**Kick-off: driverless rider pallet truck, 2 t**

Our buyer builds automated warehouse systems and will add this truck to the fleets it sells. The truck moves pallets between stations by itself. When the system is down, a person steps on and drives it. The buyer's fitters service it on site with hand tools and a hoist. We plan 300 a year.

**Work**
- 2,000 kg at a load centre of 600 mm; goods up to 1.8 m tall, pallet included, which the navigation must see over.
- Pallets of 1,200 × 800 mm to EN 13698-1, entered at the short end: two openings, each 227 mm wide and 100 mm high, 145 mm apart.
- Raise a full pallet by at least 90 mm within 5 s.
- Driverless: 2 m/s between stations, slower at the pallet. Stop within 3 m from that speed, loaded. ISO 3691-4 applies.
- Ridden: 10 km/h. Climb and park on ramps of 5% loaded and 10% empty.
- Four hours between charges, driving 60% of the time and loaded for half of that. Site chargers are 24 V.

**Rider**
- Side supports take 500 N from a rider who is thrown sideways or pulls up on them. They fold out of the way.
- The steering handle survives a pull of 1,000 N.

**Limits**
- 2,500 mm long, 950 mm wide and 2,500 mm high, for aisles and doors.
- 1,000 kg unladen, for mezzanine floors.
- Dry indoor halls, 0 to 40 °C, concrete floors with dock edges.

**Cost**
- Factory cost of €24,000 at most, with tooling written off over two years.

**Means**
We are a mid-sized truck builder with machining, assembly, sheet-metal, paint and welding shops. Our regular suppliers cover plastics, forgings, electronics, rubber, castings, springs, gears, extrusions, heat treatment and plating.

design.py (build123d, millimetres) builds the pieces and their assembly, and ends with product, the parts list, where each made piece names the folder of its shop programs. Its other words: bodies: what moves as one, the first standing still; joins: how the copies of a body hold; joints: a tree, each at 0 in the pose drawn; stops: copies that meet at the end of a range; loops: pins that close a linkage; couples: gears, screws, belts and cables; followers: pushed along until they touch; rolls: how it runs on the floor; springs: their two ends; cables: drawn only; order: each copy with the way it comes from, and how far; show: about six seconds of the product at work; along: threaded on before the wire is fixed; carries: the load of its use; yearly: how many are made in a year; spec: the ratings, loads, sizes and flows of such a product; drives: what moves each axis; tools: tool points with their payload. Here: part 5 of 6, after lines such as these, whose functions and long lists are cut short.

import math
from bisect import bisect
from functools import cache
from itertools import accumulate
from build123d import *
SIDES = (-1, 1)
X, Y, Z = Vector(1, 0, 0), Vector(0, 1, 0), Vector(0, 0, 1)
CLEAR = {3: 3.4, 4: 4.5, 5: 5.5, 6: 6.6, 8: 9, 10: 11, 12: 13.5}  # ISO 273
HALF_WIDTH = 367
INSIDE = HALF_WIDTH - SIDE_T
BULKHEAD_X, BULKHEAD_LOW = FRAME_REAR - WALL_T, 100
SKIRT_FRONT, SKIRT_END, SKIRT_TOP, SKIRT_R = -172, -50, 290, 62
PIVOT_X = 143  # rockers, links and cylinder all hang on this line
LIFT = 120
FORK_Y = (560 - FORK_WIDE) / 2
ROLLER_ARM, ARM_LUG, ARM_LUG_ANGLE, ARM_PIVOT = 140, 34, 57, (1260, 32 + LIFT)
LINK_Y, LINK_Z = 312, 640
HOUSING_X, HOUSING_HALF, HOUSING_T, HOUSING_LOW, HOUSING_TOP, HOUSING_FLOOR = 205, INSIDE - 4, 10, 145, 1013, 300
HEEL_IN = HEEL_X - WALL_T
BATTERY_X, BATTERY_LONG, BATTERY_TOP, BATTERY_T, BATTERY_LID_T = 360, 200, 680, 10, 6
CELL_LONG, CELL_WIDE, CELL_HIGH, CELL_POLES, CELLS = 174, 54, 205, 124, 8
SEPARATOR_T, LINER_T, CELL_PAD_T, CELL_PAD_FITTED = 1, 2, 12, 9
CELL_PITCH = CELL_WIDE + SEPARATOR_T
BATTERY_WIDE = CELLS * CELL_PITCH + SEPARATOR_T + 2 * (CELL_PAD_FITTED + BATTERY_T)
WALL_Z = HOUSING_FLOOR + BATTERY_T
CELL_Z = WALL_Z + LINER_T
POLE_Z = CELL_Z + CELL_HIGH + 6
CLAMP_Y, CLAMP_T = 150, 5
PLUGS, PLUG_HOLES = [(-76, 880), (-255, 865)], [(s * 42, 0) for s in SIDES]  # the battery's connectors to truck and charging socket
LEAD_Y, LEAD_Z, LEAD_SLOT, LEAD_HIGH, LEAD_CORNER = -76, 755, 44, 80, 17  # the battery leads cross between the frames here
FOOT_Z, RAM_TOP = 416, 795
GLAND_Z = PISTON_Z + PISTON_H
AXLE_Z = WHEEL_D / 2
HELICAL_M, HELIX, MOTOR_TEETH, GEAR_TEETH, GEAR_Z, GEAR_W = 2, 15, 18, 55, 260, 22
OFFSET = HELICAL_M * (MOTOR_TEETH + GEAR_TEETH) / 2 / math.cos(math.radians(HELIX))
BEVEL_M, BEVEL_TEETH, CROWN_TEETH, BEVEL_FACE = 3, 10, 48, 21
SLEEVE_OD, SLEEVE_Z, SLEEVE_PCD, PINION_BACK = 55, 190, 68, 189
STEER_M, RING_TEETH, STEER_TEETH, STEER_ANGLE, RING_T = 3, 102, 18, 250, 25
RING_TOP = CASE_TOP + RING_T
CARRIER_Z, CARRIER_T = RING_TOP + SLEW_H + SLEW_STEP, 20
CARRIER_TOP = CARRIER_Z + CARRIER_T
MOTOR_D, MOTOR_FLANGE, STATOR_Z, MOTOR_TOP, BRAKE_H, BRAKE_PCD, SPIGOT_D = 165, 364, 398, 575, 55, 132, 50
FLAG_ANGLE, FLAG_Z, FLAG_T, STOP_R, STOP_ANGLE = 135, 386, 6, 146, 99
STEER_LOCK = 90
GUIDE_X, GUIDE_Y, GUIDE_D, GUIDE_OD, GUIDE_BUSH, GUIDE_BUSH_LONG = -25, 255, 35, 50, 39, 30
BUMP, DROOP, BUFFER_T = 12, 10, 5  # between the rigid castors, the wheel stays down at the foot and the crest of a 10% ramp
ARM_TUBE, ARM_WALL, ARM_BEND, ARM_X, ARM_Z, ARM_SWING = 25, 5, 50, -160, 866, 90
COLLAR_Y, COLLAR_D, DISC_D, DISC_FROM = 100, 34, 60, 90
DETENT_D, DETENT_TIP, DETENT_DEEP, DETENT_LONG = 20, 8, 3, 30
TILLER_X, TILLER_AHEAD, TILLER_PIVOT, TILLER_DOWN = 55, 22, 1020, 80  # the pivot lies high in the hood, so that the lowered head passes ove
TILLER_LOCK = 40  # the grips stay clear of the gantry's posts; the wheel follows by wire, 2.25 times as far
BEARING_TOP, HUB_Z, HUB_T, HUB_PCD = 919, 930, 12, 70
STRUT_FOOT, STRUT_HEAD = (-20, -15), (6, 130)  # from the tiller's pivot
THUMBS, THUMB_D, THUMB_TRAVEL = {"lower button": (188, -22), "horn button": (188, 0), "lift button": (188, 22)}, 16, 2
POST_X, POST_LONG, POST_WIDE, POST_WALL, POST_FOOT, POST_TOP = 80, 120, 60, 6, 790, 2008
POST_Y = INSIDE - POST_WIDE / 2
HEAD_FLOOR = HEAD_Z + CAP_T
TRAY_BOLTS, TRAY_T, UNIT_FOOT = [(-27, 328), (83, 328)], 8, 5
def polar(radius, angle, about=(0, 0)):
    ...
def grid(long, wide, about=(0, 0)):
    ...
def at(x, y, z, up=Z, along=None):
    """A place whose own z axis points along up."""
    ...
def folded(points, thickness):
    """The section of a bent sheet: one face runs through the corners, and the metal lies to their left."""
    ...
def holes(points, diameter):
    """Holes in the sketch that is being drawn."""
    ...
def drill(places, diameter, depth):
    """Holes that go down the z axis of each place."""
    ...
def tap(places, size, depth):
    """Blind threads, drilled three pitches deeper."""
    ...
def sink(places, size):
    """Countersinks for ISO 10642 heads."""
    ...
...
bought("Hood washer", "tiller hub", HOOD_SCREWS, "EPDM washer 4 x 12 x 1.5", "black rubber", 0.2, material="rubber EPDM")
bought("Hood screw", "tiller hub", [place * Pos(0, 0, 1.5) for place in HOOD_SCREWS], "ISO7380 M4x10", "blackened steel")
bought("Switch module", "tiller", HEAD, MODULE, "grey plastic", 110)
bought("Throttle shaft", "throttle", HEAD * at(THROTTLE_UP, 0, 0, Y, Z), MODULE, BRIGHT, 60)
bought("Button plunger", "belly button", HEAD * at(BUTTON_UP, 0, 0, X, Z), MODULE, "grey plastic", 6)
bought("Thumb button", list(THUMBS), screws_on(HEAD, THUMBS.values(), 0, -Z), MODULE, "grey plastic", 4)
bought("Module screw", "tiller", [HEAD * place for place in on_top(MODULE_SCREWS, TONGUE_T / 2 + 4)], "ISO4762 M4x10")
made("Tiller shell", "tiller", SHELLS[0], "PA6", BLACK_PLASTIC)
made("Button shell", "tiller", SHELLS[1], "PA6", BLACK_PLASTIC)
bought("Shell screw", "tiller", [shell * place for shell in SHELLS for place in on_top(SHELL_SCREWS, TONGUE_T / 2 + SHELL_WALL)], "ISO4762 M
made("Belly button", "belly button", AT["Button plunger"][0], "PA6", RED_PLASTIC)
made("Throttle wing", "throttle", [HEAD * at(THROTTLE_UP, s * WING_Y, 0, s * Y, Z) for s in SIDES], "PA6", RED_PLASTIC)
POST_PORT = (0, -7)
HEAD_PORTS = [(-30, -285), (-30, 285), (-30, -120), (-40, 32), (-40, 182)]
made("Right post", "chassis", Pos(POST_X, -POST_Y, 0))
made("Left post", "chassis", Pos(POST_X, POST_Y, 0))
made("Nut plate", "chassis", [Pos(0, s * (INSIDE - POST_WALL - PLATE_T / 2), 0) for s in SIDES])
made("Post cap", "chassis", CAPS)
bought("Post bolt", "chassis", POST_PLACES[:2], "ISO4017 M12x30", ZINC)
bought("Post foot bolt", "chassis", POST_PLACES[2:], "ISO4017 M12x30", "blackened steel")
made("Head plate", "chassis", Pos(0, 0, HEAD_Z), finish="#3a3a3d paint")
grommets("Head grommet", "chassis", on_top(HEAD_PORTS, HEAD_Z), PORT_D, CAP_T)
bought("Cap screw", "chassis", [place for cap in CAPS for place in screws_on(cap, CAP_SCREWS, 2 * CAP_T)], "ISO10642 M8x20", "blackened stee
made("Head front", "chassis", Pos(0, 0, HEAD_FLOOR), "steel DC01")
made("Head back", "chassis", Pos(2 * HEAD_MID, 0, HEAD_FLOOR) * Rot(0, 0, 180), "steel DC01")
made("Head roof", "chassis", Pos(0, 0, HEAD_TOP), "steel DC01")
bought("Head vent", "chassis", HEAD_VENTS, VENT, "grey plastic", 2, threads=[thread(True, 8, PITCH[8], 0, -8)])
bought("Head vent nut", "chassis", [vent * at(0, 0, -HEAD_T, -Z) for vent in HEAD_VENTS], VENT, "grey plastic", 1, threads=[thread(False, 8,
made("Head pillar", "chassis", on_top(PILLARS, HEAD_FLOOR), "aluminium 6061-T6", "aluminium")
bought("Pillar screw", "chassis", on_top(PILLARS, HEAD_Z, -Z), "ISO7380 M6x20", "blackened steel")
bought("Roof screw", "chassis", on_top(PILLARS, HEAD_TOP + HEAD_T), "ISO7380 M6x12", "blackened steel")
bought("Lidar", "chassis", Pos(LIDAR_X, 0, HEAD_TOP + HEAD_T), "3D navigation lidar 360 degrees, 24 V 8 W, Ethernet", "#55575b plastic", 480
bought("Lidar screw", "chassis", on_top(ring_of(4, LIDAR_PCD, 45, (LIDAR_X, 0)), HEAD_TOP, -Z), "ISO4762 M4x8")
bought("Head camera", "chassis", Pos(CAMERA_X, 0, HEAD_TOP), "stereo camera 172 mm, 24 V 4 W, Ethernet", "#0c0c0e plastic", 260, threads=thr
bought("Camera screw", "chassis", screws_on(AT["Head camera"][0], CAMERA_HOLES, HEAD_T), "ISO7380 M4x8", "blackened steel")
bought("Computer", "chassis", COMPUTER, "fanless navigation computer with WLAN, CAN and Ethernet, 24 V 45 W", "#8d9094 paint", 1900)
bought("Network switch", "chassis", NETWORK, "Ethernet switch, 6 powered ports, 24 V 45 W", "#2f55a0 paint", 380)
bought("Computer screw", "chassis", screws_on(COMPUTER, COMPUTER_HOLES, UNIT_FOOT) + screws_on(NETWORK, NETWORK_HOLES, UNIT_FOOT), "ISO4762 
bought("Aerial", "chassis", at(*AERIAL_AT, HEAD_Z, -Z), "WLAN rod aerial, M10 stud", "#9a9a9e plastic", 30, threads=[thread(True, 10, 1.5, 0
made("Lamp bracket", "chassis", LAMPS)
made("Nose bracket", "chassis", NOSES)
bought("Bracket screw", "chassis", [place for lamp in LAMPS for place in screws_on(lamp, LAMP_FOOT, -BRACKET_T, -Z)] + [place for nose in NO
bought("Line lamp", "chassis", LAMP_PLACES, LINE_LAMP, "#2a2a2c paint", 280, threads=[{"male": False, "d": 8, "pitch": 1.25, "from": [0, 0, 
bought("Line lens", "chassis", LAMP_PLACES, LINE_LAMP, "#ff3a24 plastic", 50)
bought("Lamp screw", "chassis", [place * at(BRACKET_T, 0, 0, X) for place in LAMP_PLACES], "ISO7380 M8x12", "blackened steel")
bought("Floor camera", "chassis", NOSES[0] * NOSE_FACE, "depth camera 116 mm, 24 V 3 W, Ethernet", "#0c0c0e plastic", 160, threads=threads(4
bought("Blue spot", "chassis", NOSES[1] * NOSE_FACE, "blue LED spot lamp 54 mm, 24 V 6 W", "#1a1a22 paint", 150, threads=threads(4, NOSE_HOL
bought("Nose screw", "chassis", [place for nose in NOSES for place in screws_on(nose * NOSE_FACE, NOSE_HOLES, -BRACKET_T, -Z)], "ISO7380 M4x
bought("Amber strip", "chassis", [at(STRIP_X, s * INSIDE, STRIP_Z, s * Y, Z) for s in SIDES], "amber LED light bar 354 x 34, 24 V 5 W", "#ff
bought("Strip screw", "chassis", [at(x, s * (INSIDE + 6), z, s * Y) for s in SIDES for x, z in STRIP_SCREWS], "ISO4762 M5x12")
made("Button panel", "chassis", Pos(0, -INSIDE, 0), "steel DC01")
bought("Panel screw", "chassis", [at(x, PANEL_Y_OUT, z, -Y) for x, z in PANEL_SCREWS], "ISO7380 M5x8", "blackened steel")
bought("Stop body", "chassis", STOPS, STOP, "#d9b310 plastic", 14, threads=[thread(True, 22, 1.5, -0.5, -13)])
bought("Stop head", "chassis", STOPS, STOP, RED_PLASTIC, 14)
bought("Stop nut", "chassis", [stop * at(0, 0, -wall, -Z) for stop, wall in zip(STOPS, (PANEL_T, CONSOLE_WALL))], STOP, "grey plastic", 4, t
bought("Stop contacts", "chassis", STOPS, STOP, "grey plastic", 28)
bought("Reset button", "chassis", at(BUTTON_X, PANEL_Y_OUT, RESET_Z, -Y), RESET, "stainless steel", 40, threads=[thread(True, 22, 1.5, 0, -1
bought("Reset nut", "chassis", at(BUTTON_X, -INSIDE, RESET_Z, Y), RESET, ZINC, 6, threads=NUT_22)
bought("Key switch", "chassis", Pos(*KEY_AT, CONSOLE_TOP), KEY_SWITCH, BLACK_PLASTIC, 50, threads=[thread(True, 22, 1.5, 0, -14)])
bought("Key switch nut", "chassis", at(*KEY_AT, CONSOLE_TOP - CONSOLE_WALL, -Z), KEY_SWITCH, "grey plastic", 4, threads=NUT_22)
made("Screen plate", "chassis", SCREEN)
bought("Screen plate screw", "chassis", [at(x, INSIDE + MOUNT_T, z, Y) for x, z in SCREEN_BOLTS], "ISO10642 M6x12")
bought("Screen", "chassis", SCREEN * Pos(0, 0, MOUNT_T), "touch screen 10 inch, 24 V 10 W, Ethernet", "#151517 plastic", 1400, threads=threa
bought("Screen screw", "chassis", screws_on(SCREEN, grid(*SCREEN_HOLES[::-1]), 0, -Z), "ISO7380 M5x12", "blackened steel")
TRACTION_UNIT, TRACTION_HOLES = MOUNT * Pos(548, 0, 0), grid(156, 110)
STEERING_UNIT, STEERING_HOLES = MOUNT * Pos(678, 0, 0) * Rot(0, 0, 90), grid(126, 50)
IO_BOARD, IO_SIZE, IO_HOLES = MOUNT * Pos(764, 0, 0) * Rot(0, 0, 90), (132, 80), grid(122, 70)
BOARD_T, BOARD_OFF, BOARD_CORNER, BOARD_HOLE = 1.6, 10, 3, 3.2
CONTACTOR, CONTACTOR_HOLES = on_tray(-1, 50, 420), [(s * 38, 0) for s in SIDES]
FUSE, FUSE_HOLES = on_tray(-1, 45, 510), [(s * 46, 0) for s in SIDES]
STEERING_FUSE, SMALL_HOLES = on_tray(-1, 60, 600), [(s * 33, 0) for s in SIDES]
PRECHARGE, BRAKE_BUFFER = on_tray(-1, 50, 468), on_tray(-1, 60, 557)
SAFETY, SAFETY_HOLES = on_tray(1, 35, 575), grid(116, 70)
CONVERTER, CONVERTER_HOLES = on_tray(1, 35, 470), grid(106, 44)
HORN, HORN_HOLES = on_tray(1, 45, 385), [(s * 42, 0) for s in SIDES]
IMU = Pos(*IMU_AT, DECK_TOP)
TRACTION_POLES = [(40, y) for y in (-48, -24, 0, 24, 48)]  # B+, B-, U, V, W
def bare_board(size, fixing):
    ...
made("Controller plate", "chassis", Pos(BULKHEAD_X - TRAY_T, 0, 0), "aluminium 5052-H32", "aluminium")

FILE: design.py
bought("Plate screw", "chassis", [at(BULKHEAD_X - TRAY_T, y, z, -X) for y, z in PANEL_SCREWS_AT], "ISO4762 M8x20")
bought("Traction controller", "chassis", TRACTION_UNIT, "AC motor controller 24 V, 350 A peak, CAN, with key input for its logic, brake output and safe torque off", "#202023 plastic", 1700)
bought("Controller screw", "chassis", screws_on(TRACTION_UNIT, TRACTION_HOLES, UNIT_FOOT), "ISO4762 M6x12")
bought("Steering controller", "chassis", STEERING_UNIT, "brushless steering controller 24 V, 50 A peak, CAN, with key input for its logic and safe torque off", "#8d9094 paint", 600)
bought("Steering unit screw", "chassis", screws_on(STEERING_UNIT, STEERING_HOLES, UNIT_FOOT), "ISO4762 M4x12")
bought("Board standoff", "chassis", screws_on(IO_BOARD, IO_HOLES, 0), "hexagon standoff M3 x 10, male and female, brass", "brass", 2, threads=standoff_threads(3, BOARD_OFF, 6))
made("Output board", "chassis", IO_BOARD * Pos(0, 0, BOARD_OFF), "FR4", "green")
bought("Board screw", "chassis", screws_on(IO_BOARD, IO_HOLES, BOARD_OFF + BOARD_T), "ISO4762 M3x6")
made("Power tray", "chassis", Pos(0, TRAY_T / 2 - INSIDE, 0), "aluminium 5052-H32", "aluminium")
made("Safety tray", "chassis", Pos(0, INSIDE - TRAY_T / 2, 0), "aluminium 5052-H32", "aluminium")
bought("Tray bolt", "chassis", [at(x, s * HALF_WIDTH, z, s * Y) for s in SIDES for x, z in TRAY_BOLTS], "ISO7380 M8x20", ZINC)
bought("Main contactor", "chassis", CONTACTOR, "main contactor 250 A with mirror contact, 24 V coil 0.5 A", "#c9b58a plastic", 650)
bought("Fuse holder", "chassis", FUSE, "fuse holder with 250 A fuse and 15 A control fuse", BLACK_PLASTIC, 220)
bought("Steering fuse", "chassis", STEERING_FUSE, "fuse holder with 50 A fuse", BLACK_PLASTIC, 80)
bought("Precharge module", "chassis", PRECHARGE, "precharge module 24 V: resistor 22 ohm 50 W with blocking diode, and a fused logic terminal", "aluminium", 90)
bought("Brake buffer", "chassis", BRAKE_BUFFER, "capacitor buffer module 24 V, 1 A for 2 s", BLACK_PLASTIC, 80)
bought("Power screw", "chassis", screws_on(CONTACTOR, CONTACTOR_HOLES, UNIT_FOOT) + screws_on(FUSE, FUSE_HOLES, UNIT_FOOT)
       + [place for unit in (STEERING_FUSE, PRECHARGE, BRAKE_BUFFER) for place in screws_on(unit, SMALL_HOLES, UNIT_FOOT)], "ISO4762 M5x12")
bought("Safety controller", "chassis", SAFETY, "two-channel safety controller 24 V 5 W with speed monitor, analogue inputs and seven relay outputs 6 A", "#d9b310 plastic", 450)
bought("Converter", "chassis", CONVERTER, "isolated DC converter 24 V to 24 V, 300 W", "#8d9094 paint", 520)
bought("Horn", "chassis", HORN, "horn 24 V 1.5 A", "#b89a4a paint", 200)
bought("Safety screw", "chassis", screws_on(SAFETY, SAFETY_HOLES, UNIT_FOOT) + screws_on(CONVERTER, CONVERTER_HOLES, UNIT_FOOT) + screws_on(HORN, HORN_HOLES, UNIT_FOOT), "ISO4762 M4x12")
bought("Inertial unit", "chassis", IMU, "inertial measurement unit, six axes, 24 V 1 W, CAN", "#e07a1c paint", 90)
bought("Inertial screw", "chassis", screws_on(IMU, IMU_HOLES, UNIT_FOOT), "ISO4762 M4x12")


# ---------------------------------------------------------------- Battery
BATTERY = Pos(BATTERY_X, 0, 0)
CELL_YS = [(k - (CELLS - 1) / 2) * CELL_PITCH for k in range(CELLS)]
POLES = [(s * CELL_POLES / 2, 0) for s in SIDES]
BUSBARS = [((-1) ** k * CELL_POLES / 2, (a + b) / 2) for k, (a, b) in enumerate(zip(CELL_YS, CELL_YS[1:]))]
END_POLES = [(-CELL_POLES / 2, CELL_YS[0]), (-CELL_POLES / 2, CELL_YS[-1])]
BUSBAR_T, LID_BAR, LID_BAR_T = 3, 20, 15
BAR_Y = CELL_YS[-1] + 7 + LID_BAR / 2  # a driver passes it to the last pole screws
BATTERY_SCREWS = [(x, s * BAR_Y) for x in (-60, 60) for s in SIDES]
EYE_BOLTS = [(0, s * BAR_Y) for s in SIDES]
CASE_X, CASE_Y, CASE_R = BATTERY_LONG / 2 - BATTERY_T, BATTERY_WIDE / 2 - BATTERY_T, BATTERY_T + 2  # the inside of the case
PACK_SHELF_Z, PACK_SHELF_T, PACK_SHELF_HALF, PACK_SHELF_PLAY, LEDGE = 550, 5, 160, 2, 20
PACK_SHELF = BATTERY * Pos(0, 0, PACK_SHELF_Z + PACK_SHELF_T)
LEDGE_YS, SHELF_SCREWS = (-110, 110), grid(2 * CASE_X - LEDGE - 2, 280)
LEDGE_SCREWS = [at(s * BATTERY_LONG / 2, y, PACK_SHELF_Z - LEDGE / 2, s * X) for s in SIDES for y in LEDGE_YS]
BMS, BMS_SIZE, BMS_HOLES = PACK_SHELF * at(32, 0, 0, Z, Y), (150, 80), grid(140, 70)
SHUNT, PACK_RELAY, PACK_FUSE = (PACK_SHELF * at(-42, y, 0, Z, Y) for y in (-102, -12, 94))
RETAINER_X, RETAINER_HALF, RETAINER_T, SPONGE_T, SPONGE_FITTED = 27, 192, 10, 4, 3
RETAINER_Y = 145
RETAINER_SCREWS = grid(2 * RETAINER_X, 2 * RETAINER_Y)
LID_PORTS = [*((-42, y) for y in (-28, -84, -56, -112)), (20, -100)]  # plus and minus for the truck, the same for the charger, and signals


def make_battery_wall():
    long, wide = BATTERY_LONG / 2, BATTERY_WIDE / 2
    with BuildPart() as wall:
        extrude(Pos(0, 0, WALL_Z) * folded([(0, wide), (-long, wide, 2 * BATTERY_T + 2), (-long, -wide, 2 * BATTERY_T + 2), (0, -wide)], BATTERY_T), BATTERY_TOP - WALL_Z, dir=Z)
        drill(LEDGE_SCREWS[:2], CLEAR[6], BATTERY_T)
        sink(LEDGE_SCREWS[:2], 6)
    return wall.part


def make_battery_floor():
    with BuildPart() as floor:
        with BuildSketch():
            RectangleRounded(BATTERY_LONG, BATTERY_WIDE, 2 * BATTERY_T + 2)
        extrude(amount=BATTERY_T)
    return floor.part


def make_lid_bar():
    with BuildPart() as bar:
        with BuildSketch():
            RectangleRounded(BATTERY_LONG - 2 * BATTERY_T, LID_BAR, 3)
            holes([(x, 0) for x, y in BATTERY_SCREWS if y > 0], 6)
            holes([(0, 0)], 10)
        extrude(amount=-LID_BAR_T)
    return bar.part


def make_battery_lid():
    with BuildPart() as lid:
        with BuildSketch():
            RectangleRounded(BATTERY_LONG, BATTERY_WIDE, 2 * BATTERY_T + 2)
            holes(BATTERY_SCREWS, CLEAR[6])
            holes(EYE_BOLTS, CLEAR[10])
            holes(LID_PORTS, PORT_D)
        extrude(amount=BATTERY_LID_T)
    return lid.part


def make_cell():
    with BuildPart() as cell:
        block(-CELL_LONG / 2, CELL_LONG / 2, -CELL_WIDE / 2, CELL_WIDE / 2, 0, CELL_HIGH, 3)
        post(POLES, 20, CELL_HIGH, POLE_Z - CELL_Z)
        drill(on_top(POLES, POLE_Z - CELL_Z), 6, 9)
        block(-14, 14, -8, 8, CELL_HIGH - 1, CELL_HIGH, 7, Mode.SUBTRACT)  # vent
    return cell.part


def insulating_sheet(long, wide, corner, thick):
    """Flame-retardant polycarbonate with an adhesive back."""
    with BuildPart() as sheet:
        with BuildSketch():
            RectangleRounded(long, wide, corner)
        extrude(amount=thick)
    return sheet.part


def make_cell_separator():
    return insulating_sheet(CELL_LONG, CELL_HIGH, 3, SEPARATOR_T)


def make_floor_liner():
    """Floor and walls are lined in halves, which pass between the lid's bars and meet at the middle separator."""
    return insulating_sheet(2 * CASE_X - 2, CASE_Y - 7, 3, LINER_T)


def make_wall_liner():
    return insulating_sheet(CASE_Y - CASE_R, POLE_Z - CELL_Z, 3, LINER_T)


def make_cell_pad():
    """Squeezed by a quarter, the two pads keep the stack together and let it breathe."""
    with BuildPart() as pad:
        with BuildSketch():
            RectangleRounded(CELL_LONG - 26, CELL_HIGH - 10, 5)
        extrude(amount=CELL_PAD_T)
    return pad.part


def make_cell_retainer():
    """Two of these ribs under the shelf hold the cells down, and leave their vents free between them."""
    with BuildPart() as retainer:
        block(-RETAINER_T / 2, RETAINER_T / 2, -RETAINER_HALF, RETAINER_HALF, CELL_Z + CELL_HIGH + SPONGE_FITTED - PACK_SHELF_Z, 0)
        tap(on_top([(0, s * RETAINER_Y) for s in SIDES], 0), 4, 14)
    return retainer.part


def make_sponge_strip():
    with BuildPart() as strip:
        block(-RETAINER_T / 2, RETAINER_T / 2, -RETAINER_HALF, RETAINER_HALF, -SPONGE_T, 0)
    return strip.part


def make_shelf_ledge():
    """Two are screwed to the walls once the cells are in."""
    with BuildPart() as ledge:
        block(-CASE_X, LEDGE - CASE_X, 5 - PACK_SHELF_HALF, PACK_SHELF_HALF - 5, PACK_SHELF_Z - LEDGE, PACK_SHELF_Z)
        drill(LEDGE_SCREWS[:2], 6, BATTERY_T + LEDGE)
        drill(on_top(SHELF_SCREWS[:2], PACK_SHELF_Z), 5, LEDGE)
    return ledge.part


def make_battery_shelf():
    """It covers the poles of all but the two end cells; fuse, relay, shunt and board stand on it, and are wired from above with the lid off."""
    with BuildPart() as shelf:
        with BuildSketch():
            RectangleRounded(2 * (CASE_X - PACK_SHELF_PLAY), 2 * PACK_SHELF_HALF, 5)
            holes(SHELF_SCREWS, CLEAR[6])
        extrude(amount=PACK_SHELF_T)
        for place, points, size in ((BMS, BMS_HOLES, 3), (PACK_RELAY, CONTACTOR_HOLES, 5), (PACK_FUSE, FUSE_HOLES, 5), (SHUNT, SMALL_HOLES, 5), (BATTERY, RETAINER_SCREWS, CLEAR[4])):
            drill(on_top(in_plan(BATTERY.inverse() * place, points), PACK_SHELF_T), size, PACK_SHELF_T)
        sink(on_top(RETAINER_SCREWS, PACK_SHELF_T), 4)
    return shelf.part


def make_eye_bolt():
    with BuildPart() as bolt:
        turned([(0, 8), (9, 8), (12.5, 3), (12.5, 0), *shank(10, 17)])
        with Locations(at(0, 0, 22.6, Y)):
            Torus(17.5, 5)
    return bolt.part


def make_busbar():
    with BuildPart() as bar:
        with BuildSketch():
            RectangleRounded(25, CELL_PITCH + 24, 5)
            holes([(0, s * CELL_PITCH / 2) for s in SIDES], 7)
        extrude(amount=BUSBAR_T)
    return bar.part


def make_cable_lug():
    with BuildPart() as lug:
        block(-10, 26, -9, 9, 0, BUSBAR_T, 4)
        post([(20, 0)], 13, 0, 24)
        drill([(0, 0, BUSBAR_T)], CLEAR[6], BUSBAR_T)
    return lug.part


def make_management_board():
    return bare_board(BMS_SIZE, BMS_HOLES)


def make_battery_plug():
    with BuildPart() as plug:
        finned_case(98, 56, 30, PLUG_HOLES, 5)
    return plug.part


def make_battery_clamp():
    with BuildPart() as clamp:
        extrude(Plane.XZ * folded([(-45, 0), (0, 0, 2 * CLAMP_T), (0, 50)], CLAMP_T), 20, both=True)
        drill([at(0, 0, CLAMP_BOLT_Z - BATTERY_TOP - BATTERY_LID_T, X)], CLEAR[8], CLAMP_T)
    return clamp.part

def make_cell_thermistor():
    with BuildPart() as probe:
        block(-5, 5, -6, 6, 0, 5, 2)
    return probe.part


GREY = "#55585e paint"
made("Battery floor", "forks", BATTERY * Pos(0, 0, HOUSING_FLOOR), finish=GREY)
made("Battery wall", "forks", [BATTERY * Rot(0, 0, turn) for turn in (0, 180)], finish=GREY)
made("Lid bar", "forks", [BATTERY * Pos(0, s * BAR_Y, BATTERY_TOP) for s in SIDES], finish=GREY)
bought("Cell", "forks", [BATTERY * Pos(0, y, CELL_Z) for y in CELL_YS], "prismatic LiFePO4 cell 3.2 V 205 Ah", "#2a62b8 plastic", 4100, threads=threads(6, POLES, POLE_Z - CELL_Z, POLE_Z - CELL_Z - 9))
made("Cell separator", "forks", [at(BATTERY_X, (k - CELLS / 2) * CELL_PITCH - SEPARATOR_T / 2, CELL_Z + CELL_HIGH / 2, Y, X) for k in range(CELLS + 1)], "PC", BLACK_PLASTIC)
made("Floor liner", "forks", [BATTERY * Pos(0, s * (CASE_Y - 7) / 2, WALL_Z) for s in SIDES], "PC", BLACK_PLASTIC)
made("Wall liner", "forks", [BATTERY * at(side * CASE_X, s * (CASE_Y - CASE_R) / 2, (CELL_Z + POLE_Z) / 2, -side * X) for side in SIDES for s in SIDES], "PC", BLACK_PLASTIC)
made("Cell pad", "forks", [at(BATTERY_X, s * CASE_Y, CELL_Z + CELL_HIGH / 2, -s * Y, X) for s in SIDES], "foam", "#2b2b2e rubber")

made("Shelf ledge", "forks", AT["Battery wall"], "phenolic laminate", "brown plastic")
bought("Ledge screw", "forks", [BATTERY * place for place in LEDGE_SCREWS], "ISO10642 M6x25")
made("Battery shelf", "forks", BATTERY * Pos(0, 0, PACK_SHELF_Z), finish=GREY)
bought("Shelf screw", "forks", screws_on(PACK_SHELF, SHELF_SCREWS, 0), "ISO7380 M5x20")
made("Cell retainer", "forks", [BATTERY * Pos(s * RETAINER_X, 0, PACK_SHELF_Z) for s in SIDES], "phenolic laminate", "brown plastic")
bought("Sponge strip", "forks", [BATTERY * Pos(s * RETAINER_X, 0, CELL_Z + CELL_HIGH + SPONGE_FITTED) for s in SIDES], "self-adhesive foam strip 10 x 4, cut to length", "#2b2b2e rubber", material="foam")
made("Busbar", "forks", screws_on(BATTERY, BUSBARS, POLE_Z), "copper", "copper")
bought("Cable lug", "forks", screws_on(BATTERY, END_POLES, POLE_Z), "angled cable lug 35 mm2, M6", "tin", 22, material="copper")
bought("Pole screw", "forks", screws_on(BATTERY, [(x, y) for y in CELL_YS for x, _ in POLES], POLE_Z + BUSBAR_T), "ISO4762 M6x10")
made("Battery lid", "forks", BATTERY * Pos(0, 0, BATTERY_TOP), finish=GREY)
grommets("Lid grommet", "forks", screws_on(BATTERY, LID_PORTS, BATTERY_TOP), PORT_D, BATTERY_LID_T)
bought("Cell thermistor", "forks", BATTERY * Pos(*BUSBARS[3]) * Pos(0, 12, POLE_Z + BUSBAR_T), "NTC thermistor 10k, surface probe", BLACK_PLASTIC, 2)
bought("Battery standoff", "forks", screws_on(BMS, BMS_HOLES, 0), "hexagon standoff M3 x 10, male and female, brass", "brass", 2, threads=standoff_threads(3, BOARD_OFF, 6))
made("Management board", "forks", BMS * Pos(0, 0, BOARD_OFF), "FR4", "green")
bought("Management screw", "forks", screws_on(BMS, BMS_HOLES, BOARD_OFF + BOARD_T), "ISO4762 M3x6")
bought("Pack relay", "forks", PACK_RELAY, "battery protection contactor 250 A, 24 V coil 0.5 A", "#c9b58a plastic", 650)
bought("Pack fuse", "forks", PACK_FUSE, "fuse holder with 300 A battery fuse", BLACK_PLASTIC, 200)
bought("Shunt", "forks", SHUNT, "current shunt 300 A, 75 mV, on an insulating base", "brass", 180)
bought("Relay screw", "forks", screws_on(PACK_RELAY, CONTACTOR_HOLES, UNIT_FOOT) + screws_on(PACK_FUSE, FUSE_HOLES, UNIT_FOOT) + screws_on(SHUNT, SMALL_HOLES, UNIT_FOOT), "ISO4762 M5x10")
bought("Battery screw", "forks", screws_on(BATTERY, BATTERY_SCREWS, BATTERY_TOP + BATTERY_LID_T), "ISO7380 M6x12")
bought("Retainer screw", "forks", screws_on(PACK_SHELF, RETAINER_SCREWS, 0), "ISO10642 M4x16")
bought("Eye bolt", "forks", screws_on(BATTERY, EYE_BOLTS, BATTERY_TOP + BATTERY_LID_T), "eye bolt DIN580 M10, 230 kg, steel C15E, zinc-plated", ZINC, 93, threads=[thread(True, 10, 1.5, 0, -17)])
bought("Battery plug", "forks", [at(HOUSING_X + HOUSING_T, y, z, X, Z) for y, z in PLUGS], "battery connector 320 A, plug and socket, keyed, two poles and four auxiliary contacts", "#b02a22 plastic", 380)
bought("Plug screw", "forks", [place for plug in AT["Battery plug"] for place in screws_on(plug, PLUG_HOLES, UNIT_FOOT)], "ISO4762 M5x12")
made("Battery clamp", "forks", [Pos(HEEL_IN, s * CLAMP_Y, BATTERY_TOP + BATTERY_LID_T) for s in SIDES], finish=ZINC)
bought("Clamp bolt", "forks", [at(HEEL_IN - CLAMP_T, s * CLAMP_Y, CLAMP_BOLT_Z, -X) for s in SIDES], "ISO4762 M8x16")


# ---------------------------------------------------------------- Joins
def copies(name, *numbers):
    return [f"{name}-{k}" for k in numbers or range(1, len(AT[name]) + 1)]


def joined(kind, *pairs):
    """Joins each copy of a first name or list to its share of the second."""
    joins = []
    for first, second in pairs:
        first, second = (copies(names) if isinstance(names, str) else names for names in (first, second))
        joins += [[copy, second[k * len(second) // len(first)], kind] for k, copy in enumerate(first)]
    return joins


BUSHED_EYES = copies("Rocker") * 3 + copies("Roller arm")
PIN_SEATS = [copy for name in ("Frame lug", "Rocker cheek", "Head strap", "Tail strap") for copy in copies(name, 1, 4)]
UPPER_SEATS = copies("Frame lug", 5, 8) + copies("Link lug", 1, 4)
# Screws, studs, gland and piston that have no lock nut are set with threadlocker, which is not listed
JOINS = [
    *joined("weld", ("Side plate", "Bulkhead"), ("Side plate", "Skirt"), ("Side plate", "Deck"), ("Deck", "Bulkhead"), ("Castor shelf", "Side plate"), ("Castor shelf", "Skirt"),
            ("Shelf gusset", "Side plate"), ("Shelf gusset", "Castor shelf"), ("Frame lug", "Bulkhead"), ("Cylinder rib", "Bulkhead"), ("Cover bar", "Deck"), ("Cover hook", "Skirt"), ("Arm lug", "Deck"), ("Latch lug", "Deck")),
    *joined("weld", ("Platform floor", "Platform guard"), ("Scanner hood", "Platform guard"), ("Scanner hood", "Platform floor"), ("Skid web", "Platform floor"), ("Skid web", "Skid plate"),
            ("Guide sleeve", "Drive carrier"), ("Head strap", "Clevis block"), ("Tail strap", "Push rod"), ("Cylinder barrel", "Cylinder base")),
    *joined("weld", ("Fork nose", "Fork"), ("Fork stiffener", "Fork"), ("Conduit", "Fork"), ("Fork", "Heel plate"), ("Rocker cheek", "Fork"), ("Rocker cheek", "Housing floor"), ("Rocker cheek", "Heel plate"),
            *(("Root plate", other) for other in ("Fork", "Fork stiffener", "Rocker cheek", "Housing floor")),
            ("Housing floor", "Heel plate"), ("Housing floor", "Housing front"), ("Housing column", "Housing front"), ("Housing column", "Housing floor"), ("Link lug", "Housing front"),
            ("Lift lug", "Housing front"), ("Battery stop", "Housing floor"), ("Lid tab", ["Socket side-1", "Housing side-1"]),
            *((side, plate) for side in ("Housing side", "Socket side") for plate in ("Heel plate", "Housing front", "Housing floor"))),
    *joined("weld", ("Battery wall", "Battery floor"), (copies("Battery wall", 1), copies("Battery wall", 2)), ("Lid bar", copies("Battery wall", 1)), ("Lid bar", copies("Battery wall", 2))),
    *joined("weld", ("Hub lug", "Tiller hub"), ("Hood tab", "Tiller hub"), ("Switch lug", "Tiller hub"), ("Stem cheek", "Tiller stem"), ("Head tongue", "Tiller stem"), ("Tongue rib", "Tiller stem"), ("Tongue rib", "Head tongue")),
    *joined("weld", *((name, ["Right post-1", "Left post-1"]) for name in ("Nut plate", "Post cap")), ("Head front", "Head roof"), ("Head back", "Head roof"), ("Head front", "Head back")),
    *joined("press", ("Link bush", BUSHED_EYES), ("Upper bush", copies("Upper link") * 2), ("Fork bush", "Fork stiffener"), ("Bogie bush", "Bogie plate"), ("Bogie pin", "Roller arm"), ("Link pin", PIN_SEATS), ("Upper pin", UPPER_SEATS), ("Foot pin", copies("Cylinder rib", 1)),
            ("Bogie stop", "Roller arm"), ("Eye bush", ["Cylinder base-1"] * 2 + ["Piston rod-1"]),
            ("Tiller pin", copies("Stem cheek", 1)), ("Swing pin", copies("Hub lug", 1)), ("Strut pin", "Tiller stem"), ("Oil tank", "Pump unit"), ("Shaft pin", "Roller arm"), ("Roller bearing outer", "Roller core"), ("Roller bearing inner", "Roller axle"),
            ("Guide bush", "Guide sleeve"), ("Gland bush", "Cylinder gland"), ("Wiper", "Cylinder gland"), ("Wheel cup", "Gear case"), ("Wheel cone", "Wheel shaft"), ("Wheel seal", "Gear case"), ("Pinion cup", "Pinion sleeve"),
            ("Pinion cone", "Bevel pinion"), ("Case dowel", "Gear case"), ("Lock pin", "Drive carrier"), (copies("Arm bush", 1, 3), "Arm lug"), (copies("Arm bush", 2, 4), "Latch lug"), ("Arm stop", "Arm lug"), ("Arm stop", "Latch lug"),
            ("Collar pin", "Arm collar"), ("Tiller bearing outer", "Tiller housing"), ("Tiller bearing inner", "Tiller hub"), ("Swivel pin", "Tiller hub"),
            ("Tiller bush", "Hub lug"), ("Belly button", "Button plunger"), ("Throttle wing", "Throttle shaft")),
    *joined("snap", ("Link clip", copies("Link pin") + copies("Upper pin")), ("Bogie clip", "Bogie pin"), ("Cylinder clip", ["Foot pin-1", "Ram pin-1"]), ("Motor clip", "Traction rotor"), ("Pinion clip", "Steering shaft"),
            ("Hub clip", "Tiller hub"), ("Tiller clip", "Tiller pin"), ("Strut clip", ["Swing pin-1", "Strut pin-1"]), ("Lid grommet", "Battery lid"),
            ("Deck grommet", "Deck"), ("Skirt grommet", "Skirt"), ("Platform grommet", "Platform floor"), ("Floor grommet", "Housing floor"), ("Head grommet", "Head plate"),
            ("Access plug", copies("Side plate") * 3 + ["Socket side-1", "Housing side-1"] * 2), ("Bulkhead guard", "Bulkhead"), ("Housing guard", "Housing front")),
    *joined("clamp", ("Angle sensor hub", "Tiller hub"), ("Encoder hub", "Traction rotor")),
    *joined("glue", ("Mat", "Platform floor"), ("Gap seal", "Deck"), ("Knee pad", "Red cover"), ("Arm pad", ["Right arm-1", "Left arm-1"]), ("Cell pad", copies("Battery wall", 1)), ("Sponge strip", "Cell retainer"), ("Cell thermistor", copies("Busbar", 4)),
            ("Cell separator", copies("Cell") + copies("Cell", CELLS)), ("Floor liner", "Battery floor"), ("Wall liner", "Battery wall")),
]


# ---------------------------------------------------------------- Motion
def xyz(point):
    return [round(v, 4) for v in point]


def hinge(name, on, moves, point, axis=Y, **more):
    return {"name": name, "type": "hinge", "on": on, "moves": moves, "at": xyz(point), "axis": xyz(axis), **more}


def slide(name, on, moves, point, axis, travel, **more):
    return {**hinge(name, on, moves, point, axis, range=travel, **more), "type": "slide"}


def across(point, y=0):
    return point[0], y, point[1]


def loop(first, second, point):
    return {"between": [first, second], "at": xyz(point), "axis": xyz(Y)}


HANDS = list(zip(("right", "left"), SIDES))
STRUT_EYES = [(KNUCKLE * Pos(*across(point))).position for point in (STRUT_FOOT, STRUT_HEAD)]
JOINTS = [
    slide("suspension", "chassis", "carrier", (GUIDE_X, 0, CARRIER_Z), Z, [-DROOP, BUMP]),
    hinge("steering", "carrier", "steering", (0, 0, RING_TOP), Z, range=[-STEER_LOCK, STEER_LOCK]),
    hinge("steering pinion", "carrier", "steering pinion", (*STEER_AT, CARRIER_TOP), Z),
    hinge("measuring pinion", "carrier", "measuring pinion", (*GAUGE_AT, CARRIER_TOP), Z),
    hinge("traction", "steering", "wheel", (0, 0, AXLE_Z)),
    hinge("bevel shaft", "steering", "bevel shaft", (0, OFFSET, SLEEVE_Z), Z),
    hinge("rotor", "steering", "rotor", (0, 0, MOTOR_FLANGE), Z),
    hinge("cylinder foot", "chassis", "barrel", (PIVOT_X, 0, FOOT_Z)),
    slide("lift", "barrel", "ram", (PIVOT_X, 0, GLAND_Z), Z, [-LIFT, 0]),
    hinge("ram eye", "ram", "forks", (PIVOT_X, 0, RAM_TOP)),
    *(joint for k, ((side, s), castor) in enumerate(zip(HANDS, CASTORS), 1) for joint in (
        hinge(f"{side} castor", "chassis", f"{side} castor", castor.position, Z),
        hinge(f"{side} castor wheel", f"{side} castor", f"{side} castor wheel", castor.position + CASTOR_AXLE),
        hinge(f"{side} rocker", "chassis", f"{side} rocker", across(ROCKER_FOOT, s * FORK_Y)),
        hinge(f"{side} link", "chassis", f"{side} link", (PIVOT_X, s * LINK_Y, LINK_Z)),
        hinge(f"{side} rod", f"{side} rocker", f"{side} rod", across(ROD_HEAD, s * FORK_Y)),
        hinge(f"{side} roller arm", "forks", f"{side} roller arm", across(ARM_PIVOT, s * FORK_Y)),
        hinge(f"{side} bogie", f"{side} roller arm", f"{side} bogie", across(BOGIE, s * FORK_Y), range=BOGIE_TILT, holds_by="load"),
        hinge(f"{side} arm", "chassis", f"{side} arm", (ARM_X, s * COLLAR_Y, ARM_Z), range=[0, ARM_SWING], holds_by=[f"Detent plunger-{k}", f"Arm collar-{k}"]),
        slide(f"{side} detent", "chassis", f"{side} detent", (ARM_X + LATCH_SEAT, s * COLLAR_Y, ARM_Z), X, [0, DETENT_DEEP]))),
    *(hinge(body, body.split()[0] + " bogie", body, roller.position) for body, roller in zip(ROLLER_BODIES, ROLLERS)),
    hinge("tiller swivel", "chassis", "tiller hub", (TILLER_X, 0, HUB_Z), Z, range=[-TILLER_LOCK, TILLER_LOCK], holds_by="hand"),
    hinge("tiller pitch", "tiller hub", "tiller", across(PITCH_AT), range=[-TILLER_DOWN, 0], holds_by="hand"),
    hinge("strut foot", "tiller hub", "strut rod", STRUT_EYES[0]),
    slide("strut", "strut rod", "strut tube", STRUT_EYES[0], STRUT_WAY, [-36, 0]),
    hinge("throttle", "tiller", "throttle", AT["Throttle shaft"][0].position, range=[-25, 25], holds_by="hand"),
    slide("belly button", "tiller", "belly button", AT["Button plunger"][0].position, HEAD_WAY, [-5, 0], holds_by="hand"),
    *(slide(name, "tiller", name, place.position, place.z_axis.direction, [-THUMB_TRAVEL, 0], holds_by="hand") for name, place in zip(THUMBS, AT["Thumb button"])),
]
LOOPS = [
    *(pin for side, s in HANDS for pin in (loop(f"{side} rocker", "forks", across(ROCKER_PIVOT, s * FORK_Y)), loop(f"{side} link", "forks", across(LINK_HEAD, s * LINK_Y)),
                                           loop(f"{side} rod", f"{side} roller arm", across(ROD_TAIL, s * FORK_Y)))),
    loop("strut tube", "tiller", STRUT_EYES[1]),
]
COUPLES = [
    {"follows": "steering pinion", "drive": "steering", "ratio": -RING_TEETH / STEER_TEETH, "between": ["Steering pinion-1", "Steering gear-1"]},
    {"follows": "measuring pinion", "drive": "steering", "ratio": -RING_TEETH / STEER_TEETH, "between": ["Measuring pinion-1", "Steering gear-1"]},
    {"follows": "bevel shaft", "drive": "traction", "ratio": -CROWN_TEETH / BEVEL_TEETH, "between": ["Bevel pinion-1", "Crown wheel-1"]},
    {"follows": "rotor", "drive": "bevel shaft", "ratio": -GEAR_TEETH / MOTOR_TEETH, "between": ["Motor pinion-1", "Helical gear-1"]},
]
FOLLOWERS = [{"joint": detent, "between": [f"Detent plunger-{k}", f"Arm collar-{k}"], "toward": -1} for k, detent in enumerate(pair("detent"), 1)]
STOPS_AT = [{"joint": joint, "at": value, "between": [first, second]} for joint, value, first, second in (
    ("suspension", BUMP, "Stop ring-3", "Spring cup-1"), ("suspension", -DROOP, "Guide sleeve-1", "Stop ring-1"),
    ("lift", 0, "Piston-1", "Cylinder gland-1"), ("lift", -LIFT, "Piston-1", "Cylinder base-1"),
    *((bogie, end, f"Bogie plate-{2 * k - 1}", f"Bogie stop-{k}") for k, bogie in enumerate(pair("bogie"), 1) for end in BOGIE_TILT),
    ("tiller swivel", -TILLER_LOCK, "Swivel pin-1", "Housing screw-2"), ("tiller swivel", TILLER_LOCK, "Swivel pin-1", "Housing screw-3"),
    ("tiller pitch", 0, "Stem cheek-1", "Swing pin-1"), ("tiller pitch", -TILLER_DOWN, "Stem cheek-1", "Swing pin-1"),
    *((arm, end, f"Arm collar-{k}", f"Arm stop-{k}") for k, arm in enumerate(pair("arm"), 1) for end in (0, ARM_SWING)))]
DRIVES = [
    {"joint": "traction", "by": ["Traction motor-1", "Traction rotor-1"], "rated": 98, "peak": 330, "speed": 1385, "brake": True},  # 3400 rpm over 14.67: 10 km/h
    {"joint": "steering", "by": ["Steering motor-1", "Steering shaft-1"], "rated": 200, "peak": 400, "speed": 60},  # 283:1 in all
    {"joint": "lift", "by": ["Cylinder barrel-1", "Piston rod-1"], "rated": 24500, "peak": 27500, "speed": 35},  # 125 and 140 bar on a 50 mm bore
]


# ---------------------------------------------------------------- Order of assembly
def named(what):
    """Copies from a name, from (name, numbers ...), or from a list of these."""
    if isinstance(what, list):
        return [copy for item in what for copy in named(item)]
    return [what] if what[0] == "@" else copies(what) if isinstance(what, str) else copies(*what)


def first(*what):
    return [{"put": named(list(what))}]


def put(what, way, travel):
    return [{"put": named(what), "from": xyz(Vector(way).normalized()), "travel": travel}]


def moved(what, *path, **more):
    return [{"put": named(what), "path": [xyz(move) for move in path], **more}]


def fit(what, travel, sign=1):
    """Each copy comes along the z axis of its own place."""
    ways = {}
    for copy in named(what):
        name, number = copy.rsplit("-", 1)
        ways.setdefault(tuple(xyz(AT[name][int(number) - 1].z_axis.direction * sign)), []).append(copy)
    return [{"put": names, "from": list(way), "travel": travel} for way, names in ways.items()]


def then(steps, *moves):
    """The same steps, with the rest of their way out."""
    return [{"put": step["put"], "path": [xyz(Vector(step["from"]) * step["travel"]), *map(xyz, moves)]} for step in steps]


def screw(*names):
    return [step for what in names for step in fit(what, int(PIECES[what if isinstance(what, str) else what[0]]["bought"].rsplit("x", 1)[1]) + 5)]


def pinned(*numbers, travel=80, clip_way=()):
    """The upper links' pins are counted on from the others."""
    pins = [("Link pin", k) if k <= len(PIN_BODIES) else ("Upper pin", k - len(PIN_BODIES)) for k in numbers]
    clips = fit(("Link clip", *numbers), 7)
    return fit(pins, travel) + (then(clips, *clip_way) if clip_way else clips) + fit(("Grease nipple", *numbers), travel)


def group(name, *steps):
    return [{"group": name, "steps": sum(steps, [])}]


def roller_steps(k):
    rings = [[(f"Roller bearing {ring}", 2 * k - end) for ring in ("inner", "outer")] for end in (1, 0)]
    return group(f"roller {k}", first(("Roller core", k), ("Roller tyre", k)), put(rings[0], -Y, 20), put(("Roller axle", k), Y, 80), put(rings[1], Y, 20))


def linkage_steps(k):
    """Rocker, rod, roller arm and bogie of one side."""
    a, b, back = 2 * k - 1, 2 * k, -RODS[0].x_axis.direction
    return [
        *roller_steps(a), *roller_steps(b),
        *group(f"bogie {k}", first(("Bogie plate", a)), put([f"@roller {a}"], Y, 20), put([f"@roller {b}"], Y, 20), put(("Bogie plate", b), Y, 20), screw(("Axle screw", *range(4 * k - 3, 4 * k + 1))),
               fit(("Bogie bush", a, b), 15)),
        *group(f"rocker {k}", first(("Rocker", k)), fit(("Link bush", a, b, a + 4, b + 4, a + 8, b + 8), 25)),
        *group(f"roller arm {k}", first(("Roller arm", k)), fit(("Link bush", a + 12, b + 12), 25), put(f"@bogie {k}", X - Z * 0.3, 120), fit(("Bogie pin", k), 140), fit(("Bogie clip", k), 10),
               fit(("Bogie stop", k), 30, -1)),
        *group(f"clevis {k}", first(("Clevis block", k)), put(("Head strap", a), -Y, 20), put(("Head strap", b), Y, 20)),
        *group(f"adjuster {k}", first(("Rod adjuster", k)), fit(("Clevis nut", k), 50, -1), fit(("Rod nut", k), 50, -1)),
        *group(f"linkage {k}", first(("Push rod", k)), put(("Tail strap", a), -Y, 20), put(("Tail strap", b), Y, 20), put(f"@adjuster {k}", back, 40), put(f"@clevis {k}", back, 40),
               put(f"@rocker {k}", Z, 80), pinned(4 + k), put(f"@roller arm {k}", -Z, 80), pinned(6 + k)),
        *group(f"link {k}", first(("Upper link", k)), fit(("Upper bush", a, b, a + 4, b + 4), 15))]


def post_steps(name, k):
    return group(name.lower(), first(name), put(("Nut plate", k), -Z, 160), put(("Post cap", k), Z, 20))


def stop_steps(k, way):
    return put([("Stop body", k), ("Stop head", k)], way, 20) + put(("Stop nut", k), -way, 70) + put(("Stop contacts", k), -way, 60)


def arm_steps(name, k, s):
    return [*group(name.lower(), first(name), fit(("Arm pad", k), 350), screw(("Pad screw", *range(4 * k - 3, 4 * k + 1)))),
            *put(("Arm collar", k), Z, 70), *put("@" + name.lower(), s * Y, 90), *put(("Collar pin", k), CROSS_PIN, 60), *fit(("Arm switch", k), 25), *fit(("Arm switch nut", k), 15),
            *fit(("Detent plunger", k), 80), *fit(("Arm spring", k), 50), *fit(("Detent plug", k), 20)]


def scanner_steps(k, s):
    """It slides out into its hood from under the platform, and its screws go up through their buffers."""
    three, inboard = range(3 * k - 2, 3 * k + 1), -s * Y
    return [*group(f"scanner {k}", first(("Safety scanner", k)), put(("Scanner hanger", k), inboard, 20), screw(("Scanner screw", 2 * k - 1, 2 * k))),
            *moved(f"@scanner {k}", inboard * 170, -Z * 100), *put(("Levelling buffer", *three), inboard, 80), *fit(("Levelling screw", *three), 110)]


OUT = -X * 450  # through the opening that the red cover shuts
ORDER = sum([
    # Drive frame, castors, controllers
    first("Bulkhead"), put("Cylinder rib", -X, 30), put("Frame lug", -X, 30), put(("Side plate", 1), -Y, 30), put(("Side plate", 2), Y, 30), put("Skirt", -X, 30),
    put("Castor shelf", -Z, 150), put("Shelf gusset", Z, 150), put("Deck", Z, 160), put("Cover bar", -X, 30), put("Cover hook", -X, 30), put(["Arm lug", "Latch lug"], Z, 30),
    fit("Arm bush", 15), fit("Arm stop", 75), fit(["Deck grommet", "Skirt grommet", "Bulkhead guard"], 25),
    *(put([(f"Castor {part}", k) for part in ("plate", "fork", "wheel")], -Z, 150) for k in (1, 2)), screw("Castor bolt"), put(("Lift switch", 2), X, 50), moved(("Lift switch nut", 2), -X * 30, -Z * 150),
    group("controllers", first("Controller plate"), put(["Traction controller", "Steering controller"], -X, 20), screw("Controller screw", "Steering unit screw"), fit("Board standoff", 10),
          fit("Output board", 20), screw("Board screw")),
    put("@controllers", -X, 400), screw("Plate screw"),
    # Drive unit
    group("pinion sleeve", first("Pinion sleeve"), fit("Pinion cup", 20)),
    group("bevel shaft", first("Bevel pinion"), put("Pinion shim", Z, 110), put(("Pinion cone", 1), Z, 110), put("@pinion sleeve", Z, 110), put(("Pinion cone", 2), Z, 60), put(("Gear key", 1), Y, 10)),
    group("case cover", first("Case cover"), put("Cover ring", -Y, 10), fit(("Oil plug", 1, 2), 15)),
    group("carrier", first("Drive carrier"), put("Guide sleeve", -Z, 120), fit("Guide bush", 40), put("Lock pin", Z, 30), put("Home switch", Z, 20), screw("Home switch screw")),
    group("drive unit", first("Gear case"), fit("Wheel cup", 60), put(("Wheel cone", 1), -Y, 40), put("Wheel seal", -Y, 20), put("Wheel shaft", -Y, 120), put("Cone spacer", Y, 90), put(("Wheel cone", 2), Y, 70),
          put("Crown shim", Y, 50), put("@bevel shaft", Z, 140), screw("Sleeve screw"), put("Crown wheel", Y, 60), put("Shaft nut", Y, 20), put("@case cover", Y, 20), screw("Case cover screw"),
          put(["Wheel centre", "Wheel tyre"], -Y, 70), screw("Wheel bolt"), put("Helical gear", Z, 60), put("Gear nut", Z, 20), put("Case dowel", Z, 20), fit([("Oil plug", 3), "Case breather"], 15), put("Steering gear", Z, 20), screw("Lid bolt"),
          put(["Inner race", "Outer race"], Z, 20), screw("Race screw"), put("@carrier", Z, 100), screw("Race bolt"), put(["Steering encoder", "Measuring pinion"], Z, 80), screw("Steering encoder screw")),
    *(moved(name, Z * 120, OUT) for name in ("Boss shim", "Guide boss", "Boss washer", "Boss bolt")),
    moved(("Stop ring", 1, 2), Z * 60, OUT), moved("@drive unit", -X * 36, Z * 310, OUT), moved(("Stop ring", 3, 4), Z * 10, OUT), moved("Guide column", Z * 272, OUT),
    group("pump", first("Pump unit", "Oil tank"), fit("Pressure sensor", 20), put("Pump plate", X, 20), screw("Pump bolt")), moved("@pump", Z * 12, OUT), screw("Pump plate screw"),
    group("motor", first("Traction motor", "Traction rotor"), put(["Motor key", "Brake key"], Y, 10), put("Motor pinion", -Z, 40), put("Motor clip", -Z, 10), put("Brake disc", Z, 90), put("Brake body", Z, 90),
          screw("Brake screw"), put(["Encoder case", "Encoder hub"], Z, 30), screw("Encoder screw")),
    moved("@motor", Z * 130, OUT, lead=math.pi * HELICAL_M * MOTOR_TEETH / math.sin(math.radians(HELIX)), at=[0, 0, GEAR_Z]),
    moved("Flag spacer", Z * 60, OUT), put("Steering flag", Vector(polar(1, FLAG_ANGLE)) + Z, 80), moved(["Motor bolt", "Flag bolt"], Z * 355, OUT),
    # Lift cylinder, fork frame
    group("gland", first("Cylinder gland"), put("Gland bush", -Z, 40), put("Wiper", Z, 15)),
    group("ram", first("Piston"), put("Piston seal", -Z, 20), put("Guide strip", Z, 20), put("Piston rod", Z, 30)),
    group("cylinder", first("Cylinder base"), put("Cylinder barrel", Z, 20), put("@ram", Z, 70), put("@gland", Z, 240), fit(["Port elbow", "Breather"], 20), fit("Eye bush", 35)),
    put("@cylinder", X, 120), fit("Foot pin", 430), then(fit(("Cylinder clip", 1), 10), Z * 310, OUT),
    linkage_steps(1), linkage_steps(2),
    group("fork frame", first("Fork"), put("Fork nose", X, 130), put("Fork stiffener", -Z, 80), put("Conduit", -Z, 70), put("Heel plate", Z, 70), put("Rocker cheek", Z, 40), put("Root plate", -X, 100), put("Housing floor", Z, 30),
          put("Housing front", -X, 30), put("Housing column", Z, 30), put("Link lug", X, 70), put("Lift lug", -X, 30), put("Battery stop", Z, 30), put("Socket side", -Y, 30), put("Housing side", Y, 30), put("Lid tab", Z, 30),
          fit("Floor grommet", 20), fit("Housing guard", 20, -1), fit("Fork bush", 20), *(put(f"@linkage {k}", -Z, 140) + put(("Arm shaft", k), s * Y, 180) + pinned(2 + k, travel=210) + put(f"@link {k}", -X, 100) + pinned(10 + k) for k, s in zip((1, 2), SIDES)),
          fit("Shaft pin", 50, -1), moved("Tip sensor", -X * 8, -Z * 40), screw("Tip screw"), put("Pallet switch", -X, 20), screw("Pallet switch screw"), fit("Charging socket", 60), screw("Socket screw")),
    put("Gap seal", X, 40), put("@fork frame", X, 120), pinned(1, 2, travel=220, clip_way=[-Z * 140]), pinned(9, 10, travel=90, clip_way=[Z * 60, OUT]),
    then(fit("Ram pin", 80), -Z * 60, OUT), then(fit(("Cylinder clip", 2), 10), -X * 20, -Z * 60, OUT), fit("Access plug", 20),
    # Steering motor, trays, springs
    group("steering motor", first("Steering motor", "Steering shaft"), put(("Gear key", 2), STEER_SHAFT.x_axis.direction, 10)),
    moved("@steering motor", Z * 110, OUT), moved("Steering screw", Z * 260, OUT), *(moved(name, -Z * 40, Y * 55, -Z * 240) for name in ("Steering pinion", "Pinion clip")),
    group("power tray", first("Power tray"), fit(["Main contactor", "Fuse holder", "Steering fuse", "Precharge module", "Brake buffer"], 20), screw("Power screw")),
    group("safety tray", first("Safety tray"), fit(["Safety controller", "Converter", "Horn"], 20), screw("Safety screw")),
    put("@power tray", -X, 300), put("@safety tray", -X, 300), screw("Tray bolt"),
    moved("Carrier spring", Z * 182, OUT), moved("Spring cup", Z * 72, OUT), moved("Preload nut", Z * 46, OUT),
    # Battery
    group("battery shelf", first("Battery shelf"), put("Cell retainer", -Z, 20), screw("Retainer screw"), put("Sponge strip", -Z, 20), fit("Battery standoff", 40),
          fit(["Management board", "Pack relay", "Pack fuse", "Shunt"], 40), screw("Management screw", "Relay screw")),
    *(group(f"cell {k}", first(("Cell", k)), put(("Cell separator", k), -Y, 20), put(("Cell separator", k + 1), Y, 20) if k == CELLS else []) for k in range(1, CELLS + 1)),
    group("battery lid", first("Battery lid"), put("Lid grommet", Z, 15)),
    group("battery", first("Battery floor"), put(("Battery wall", 1), Z, 20), put(("Battery wall", 2), X, 20), put("Lid bar", Z, 20),
          *(moved(("Floor liner", k), Z * 5, -s * Y * 60, Z * 380) for k, s in enumerate(SIDES, 1)),
          *(moved(("Wall liner", k), -side * X * 5, -s * Y * 60, Z * 380) for k, (side, s) in enumerate(grid(2, 2), 1)),
          *(moved(("Cell pad", k), -s * Y * 60, Z * 380) for k, s in enumerate(SIDES, 1)), *(moved(f"@cell {k}", Z * 20, Y * -CELL_YS[k - 1], Z * 380) for k in (1, CELLS)), *(put(f"@cell {k}", Z, 380) for k in range(2, CELLS)),
          *(moved([("Busbar", bar), ("Cable lug", lug)], Z * 20, -s * Y * 30, Z * 170) for bar, lug, s in ((1, 1, -1), (CELLS - 1, 2, 1))), put(("Busbar", *range(2, CELLS - 1)), Z, 170), screw("Pole screw"), put("Cell thermistor", Z, 180),
          put("Shelf ledge", Z, 160), screw("Ledge screw"), put("@battery shelf", Z, 180), screw("Shelf screw"), put("@battery lid", Z, 20), screw("Battery screw"), fit("Eye bolt", 25)),
    moved("Battery plug", X * 10, Z * 200), then(fit("Plug screw", 45), Z * 200), put("@battery", Z, 720), put("Battery clamp", Z, 340), screw("Clamp bolt"), put("Housing lid", Z, 110), screw("Lid screw"),
    # Tiller head bearing, covers, side arms
    group("tiller housing", first("Tiller housing"), *(put([("Tiller bearing outer", k), ("Tiller bearing inner", k)], way, 30) for k, way in ((1, -Z), (2, Z)))),
    group("tiller hub", first("Tiller hub"), put(["Hub lug", "Hood tab", "Switch lug"], Z, 20), fit("Tiller bush", 15), put("Swivel pin", -Z, 15),
          fit("Pitch switch", 20), then(fit(("Pitch switch nut", 3, 4), 5), Z * 30), fit(("Pitch switch nut", 1, 2), 15)),
    put("@tiller housing", Z, 20), screw("Housing screw"), put("@tiller hub", Z, 140), then(put("Hub clip", -Z, 80), OUT), then(put(["Angle sensor", "Angle sensor hub"], -Z, 50), OUT), then(screw("Sensor screw"), -Z * 40, OUT),
    put("Inertial unit", Z, 20), screw("Inertial screw"), put(("Lift switch", 1), Z, 20), put(("Lift switch nut", 1), Z, 40), fit(["Console pillar", "Mound pillar"], 15),
    put("Detent housing", Z, 60), then(screw("Detent screw"), -Z * 20, OUT),
    group("red cover", first("Red cover"), fit("Knee pad", 20)),
    moved("@red cover", Z * 14, -X * 300, turn={"at": xyz(COVER_FACE.position), "axis": [0, 1, 0], "angle": -8}), fit(("Cover limiter", 1, 2), 80), fit("Cover screw", 80),
    arm_steps("Right arm", 1, -1), arm_steps("Left arm", 2, 1),
    group("console", first("Console"), stop_steps(2, Z), put("Key switch", Z, 50), put("Key switch nut", -Z, 70)),
    put("@console", Z, 200), fit(("Cover limiter", *range(3, 9)), 10), screw("Console screw", "Mound screw"),
    # Tiller
    group("tiller stem", first("Tiller stem"), put("Stem cheek", -Z, 40), put("Head tongue", Z, 50), put("Tongue rib", HEAD_WAY, 180), put(["Strut rod", "Strut tube"], -Z, 160), fit("Strut pin", 60), fit(("Strut clip", 2), 10)),
    put("@tiller stem", Z, 70), fit(["Tiller pin", "Swing pin"], 55), fit(["Tiller clip", ("Strut clip", 1)], 10), put("Tiller hood", Z, 400), fit("Hood washer", 10), screw("Hood screw"),
    put(["Switch module", "Throttle shaft", "Button plunger", "Thumb button"], HEAD.z_axis.direction, 50), screw("Module screw"), fit("Tiller shell", 50), fit("Button shell", 50), fit("Shell screw", 55),
    fit("Belly button", 60), fit("Throttle wing", 40),
    # Gantry
    post_steps("Right post", 1), post_steps("Left post", 2), put("@right post", Z, 200), put("@left post", Z, 200), screw("Post bolt", "Post foot bolt"),
    group("button panel", first("Button panel"), stop_steps(1, -Y), put("Reset button", -Y, 50), put("Reset nut", Y, 50)),
    put("@button panel", -Y, 60), screw("Panel screw"), fit("Amber strip", 20), screw("Strip screw"), fit("Screen plate", 20), screw("Screen plate screw"), fit("Screen", 20), screw("Screen screw"),
    *(group(unit.lower(), first(("Nose bracket", k)), fit(unit, 20), screw(("Nose screw", 2 * k - 1, 2 * k))) for k, unit in ((1, "Floor camera"), (2, "Blue spot"))),
    group("head", first("Head plate"), fit("Head grommet", 20), put("Head pillar", Z, 20), screw("Pillar screw"), put(["Computer", "Network switch"], Z, 20), screw("Computer screw"), fit("Aerial", 20),
          put("Lamp bracket", -Z, 30), put("@floor camera", -X, 60), put("@blue spot", -X, 60), screw("Bracket screw"), *(put([("Line lamp", k), ("Line lens", k)], -Z, 40) for k in (1, 2, 3)), screw("Lamp screw")),
    put("@head", Z, 160), screw("Cap screw"),
    group("head hood", first("Head roof"), put("Head front", -Z, 20), put("Head back", X, 20), fit("Head vent", 15), fit("Head vent nut", 15), put("Head camera", -Z, 150), put("Lidar", Z, 20), screw("Camera screw", "Lidar screw")),
    put("@head hood", Z, 160), screw("Roof screw"),
    # Platform
    group("platform", first("Platform guard"), put("Platform floor", -Z, 120), put("Scanner hood", -Z, 80), put("Skid web", -Z, 100), put("Skid plate", -Z, 20), fit("Platform grommet", 20),
          put("Mat", Z, 120), scanner_steps(1, -1), scanner_steps(2, 1), put("Bumper", -X, 400), screw("Bumper screw"), put("Spot lamp", -X, 30), put("Spot lamp nut", X, 30)),
    put("@platform", -X, 330), screw("Guard bolt", "Guard rear bolt"),
], [])


# ---------------------------------------------------------------- Cables
def cable(d, finish, *route):
    """Straight runs between corners, with bends of four diameters. A body's name in the route holds for the corners after it."""
    body, corners = "chassis", []
    for item in route:
        if isinstance(item, str):
            body = item
        else:
            corners.append((body, Vector(item)))
    runs = [b - a for (_, a), (_, b) in zip(corners, corners[1:])]
    legs = [0, *(4 * d * math.tan(math.radians(a.get_angle(b)) / 2) for a, b in zip(runs, runs[1:])), 0]
    room = [min(1, 0.95 * run.length / (a + b + 1e-9)) for run, a, b in zip(runs, legs, legs[1:])]
    through = [(*corners[0], runs[0])]
    for k, (body, corner) in enumerate(corners[1:-1]):
        leg = legs[k + 1] * min(room[k:k + 2])
        through += [(body, corner - runs[k].normalized() * leg, runs[k]), (body, corner + runs[k + 1].normalized() * leg, runs[k + 1])][leg < 0.5:]
    return {"d": d, "finish": finish, "through": [[body, xyz(point), xyz(way.normalized())] for body, point, way in (*through, (*corners[-1], runs[-1]))]}


def spot(name, x, y, z, number=1):
    """A point of a copy, given in its piece's own coordinates."""
    return (AT[name][number - 1] * Pos(x, y, z)).position


def leaving(name, point, way, long, number=1):
    """A terminal of a copy, and the first corner of the cable that leaves it."""
    return [spot(name, *point, number), spot(name, *(Vector(point) + Vector(way) * long), number)]


def entering(*terminal, **more):
    return leaving(*terminal, **more)[::-1]


def beside(k, *corners):
    """The same run, k places along in a loom."""
    return [Vector(corner) + Vector(1, 1, 1) * (3.6 * k) for corner in corners]


# The output board's sockets, in its own coordinates
IO_SOCKETS = {name: (-50 + 12.5 * (k % 9), 32 if k < 9 else -32) for k, name in enumerate((
    "lowering valve", "pump contactor", "horn", "right strip", "left strip", "right lamp", "left lamp", "middle lamp", "blue spot",
    "supply", "bus", "lift switch", "right tip", "left tip", "pallet switch", "spot lamp", "lower switch"))}
BMS_SOCKETS = {"cells": (28, -34), "relay": (-55, 33), "truck": (-25, -34), "charger": (-45, -34), "thermistor": (25, 33), "shunt": (48, 33)}


def socket(name, long=30):
    return leaving("Output board", (*IO_SOCKETS[name], BOARD_T), Z, long)


def pack_socket(name, pin=0):
    x, y = BMS_SOCKETS[name]
    return leaving("Management board", (x + 2.5 * pin, y, BOARD_T), Z, 30)


def pole(k, long=45):
    return leaving("Traction controller", (*TRACTION_POLES[k], 64), Z, long)


def signal(y):
    return leaving("Traction controller", (-42, y, 66), Z, 22)


def steering_socket(x):
    return leaving("Steering controller", (x, 0, 40), Z, 36)


def safety_socket(x, y=0):
    return leaving("Safety controller", (x, y, 48), Z, 26)


def lid_port(k, top):
    x, y = LID_PORTS[k]
    return [(BATTERY_X + x, y, z) for z in (BATTERY_TOP - 22, top)]


def to_plug(port, number, y):
    """A flying lead from the battery, up through the lid and over into its plug."""
    end = entering("Battery plug", (33, y, 18), X, 55, number=number)
    return [*lid_port(port, end[0].Z), *end]


def from_plug(y, z):
    return [spot("Battery plug", -33, -y, 18), (HOUSING_X + HOUSING_T + 18, LEAD_Y + y, z), *crossing(y, z)[1:]]


def cell_tap(k, end):
    """Round the shelf's end, and back under it to a pole."""
    x, y = BATTERY_X + math.copysign(42 + 3 * k, end.X - BATTERY_X), PACK_SHELF_HALF + 10
    return [*pack_socket("cells", k - CELLS / 2), (x, y, PACK_SHELF_Z + 52), (x, y, PACK_SHELF_Z - 10), (end.X, end.Y, PACK_SHELF_Z - 10), end]


def crossing(y, z):
    """From the battery housing through both slots into the drive frame; the loop there takes up the lift."""
    return [(HOUSING_X + 25, LEAD_Y + y, z), (HOUSING_X - 5, LEAD_Y + y, z), "chassis", (85, LEAD_Y + y - 12, z - LIFT / 2)]


def up_post(side, k, top):
    return beside(k, (POST_X - 30, side * (POST_Y - 9), POST_FOOT - 28), (POST_X - 30, side * (POST_Y - 9), top))


def into_head(side, k):
    port = (POST_X, side * (POST_Y + POST_PORT[1]))
    return [*up_post(side, k, POST_TOP - 110), *beside(k, (*port, POST_TOP - 40), (*port, HEAD_FLOOR + 75))]


def head_port(k, low):
    return [(*HEAD_PORTS[k], HEAD_FLOOR + 75), (*HEAD_PORTS[k], low)]


def over_motor(k):
    """From right to left under the deck, above the motor."""
    return beside(k, (-40, -150, 765), (-70, -60, 765), (-70, 160, 765))


def from_platform(k):
    y, z = SKIRT_PORT
    return beside(k, (SKIRT_FRONT - 45, y, z), (SKIRT_FRONT + 22, y, z), (SKIRT_FRONT + 22, y + 20, 260), (SKIRT_FRONT + 16, y + 20, 400), (-110, 220, 560))
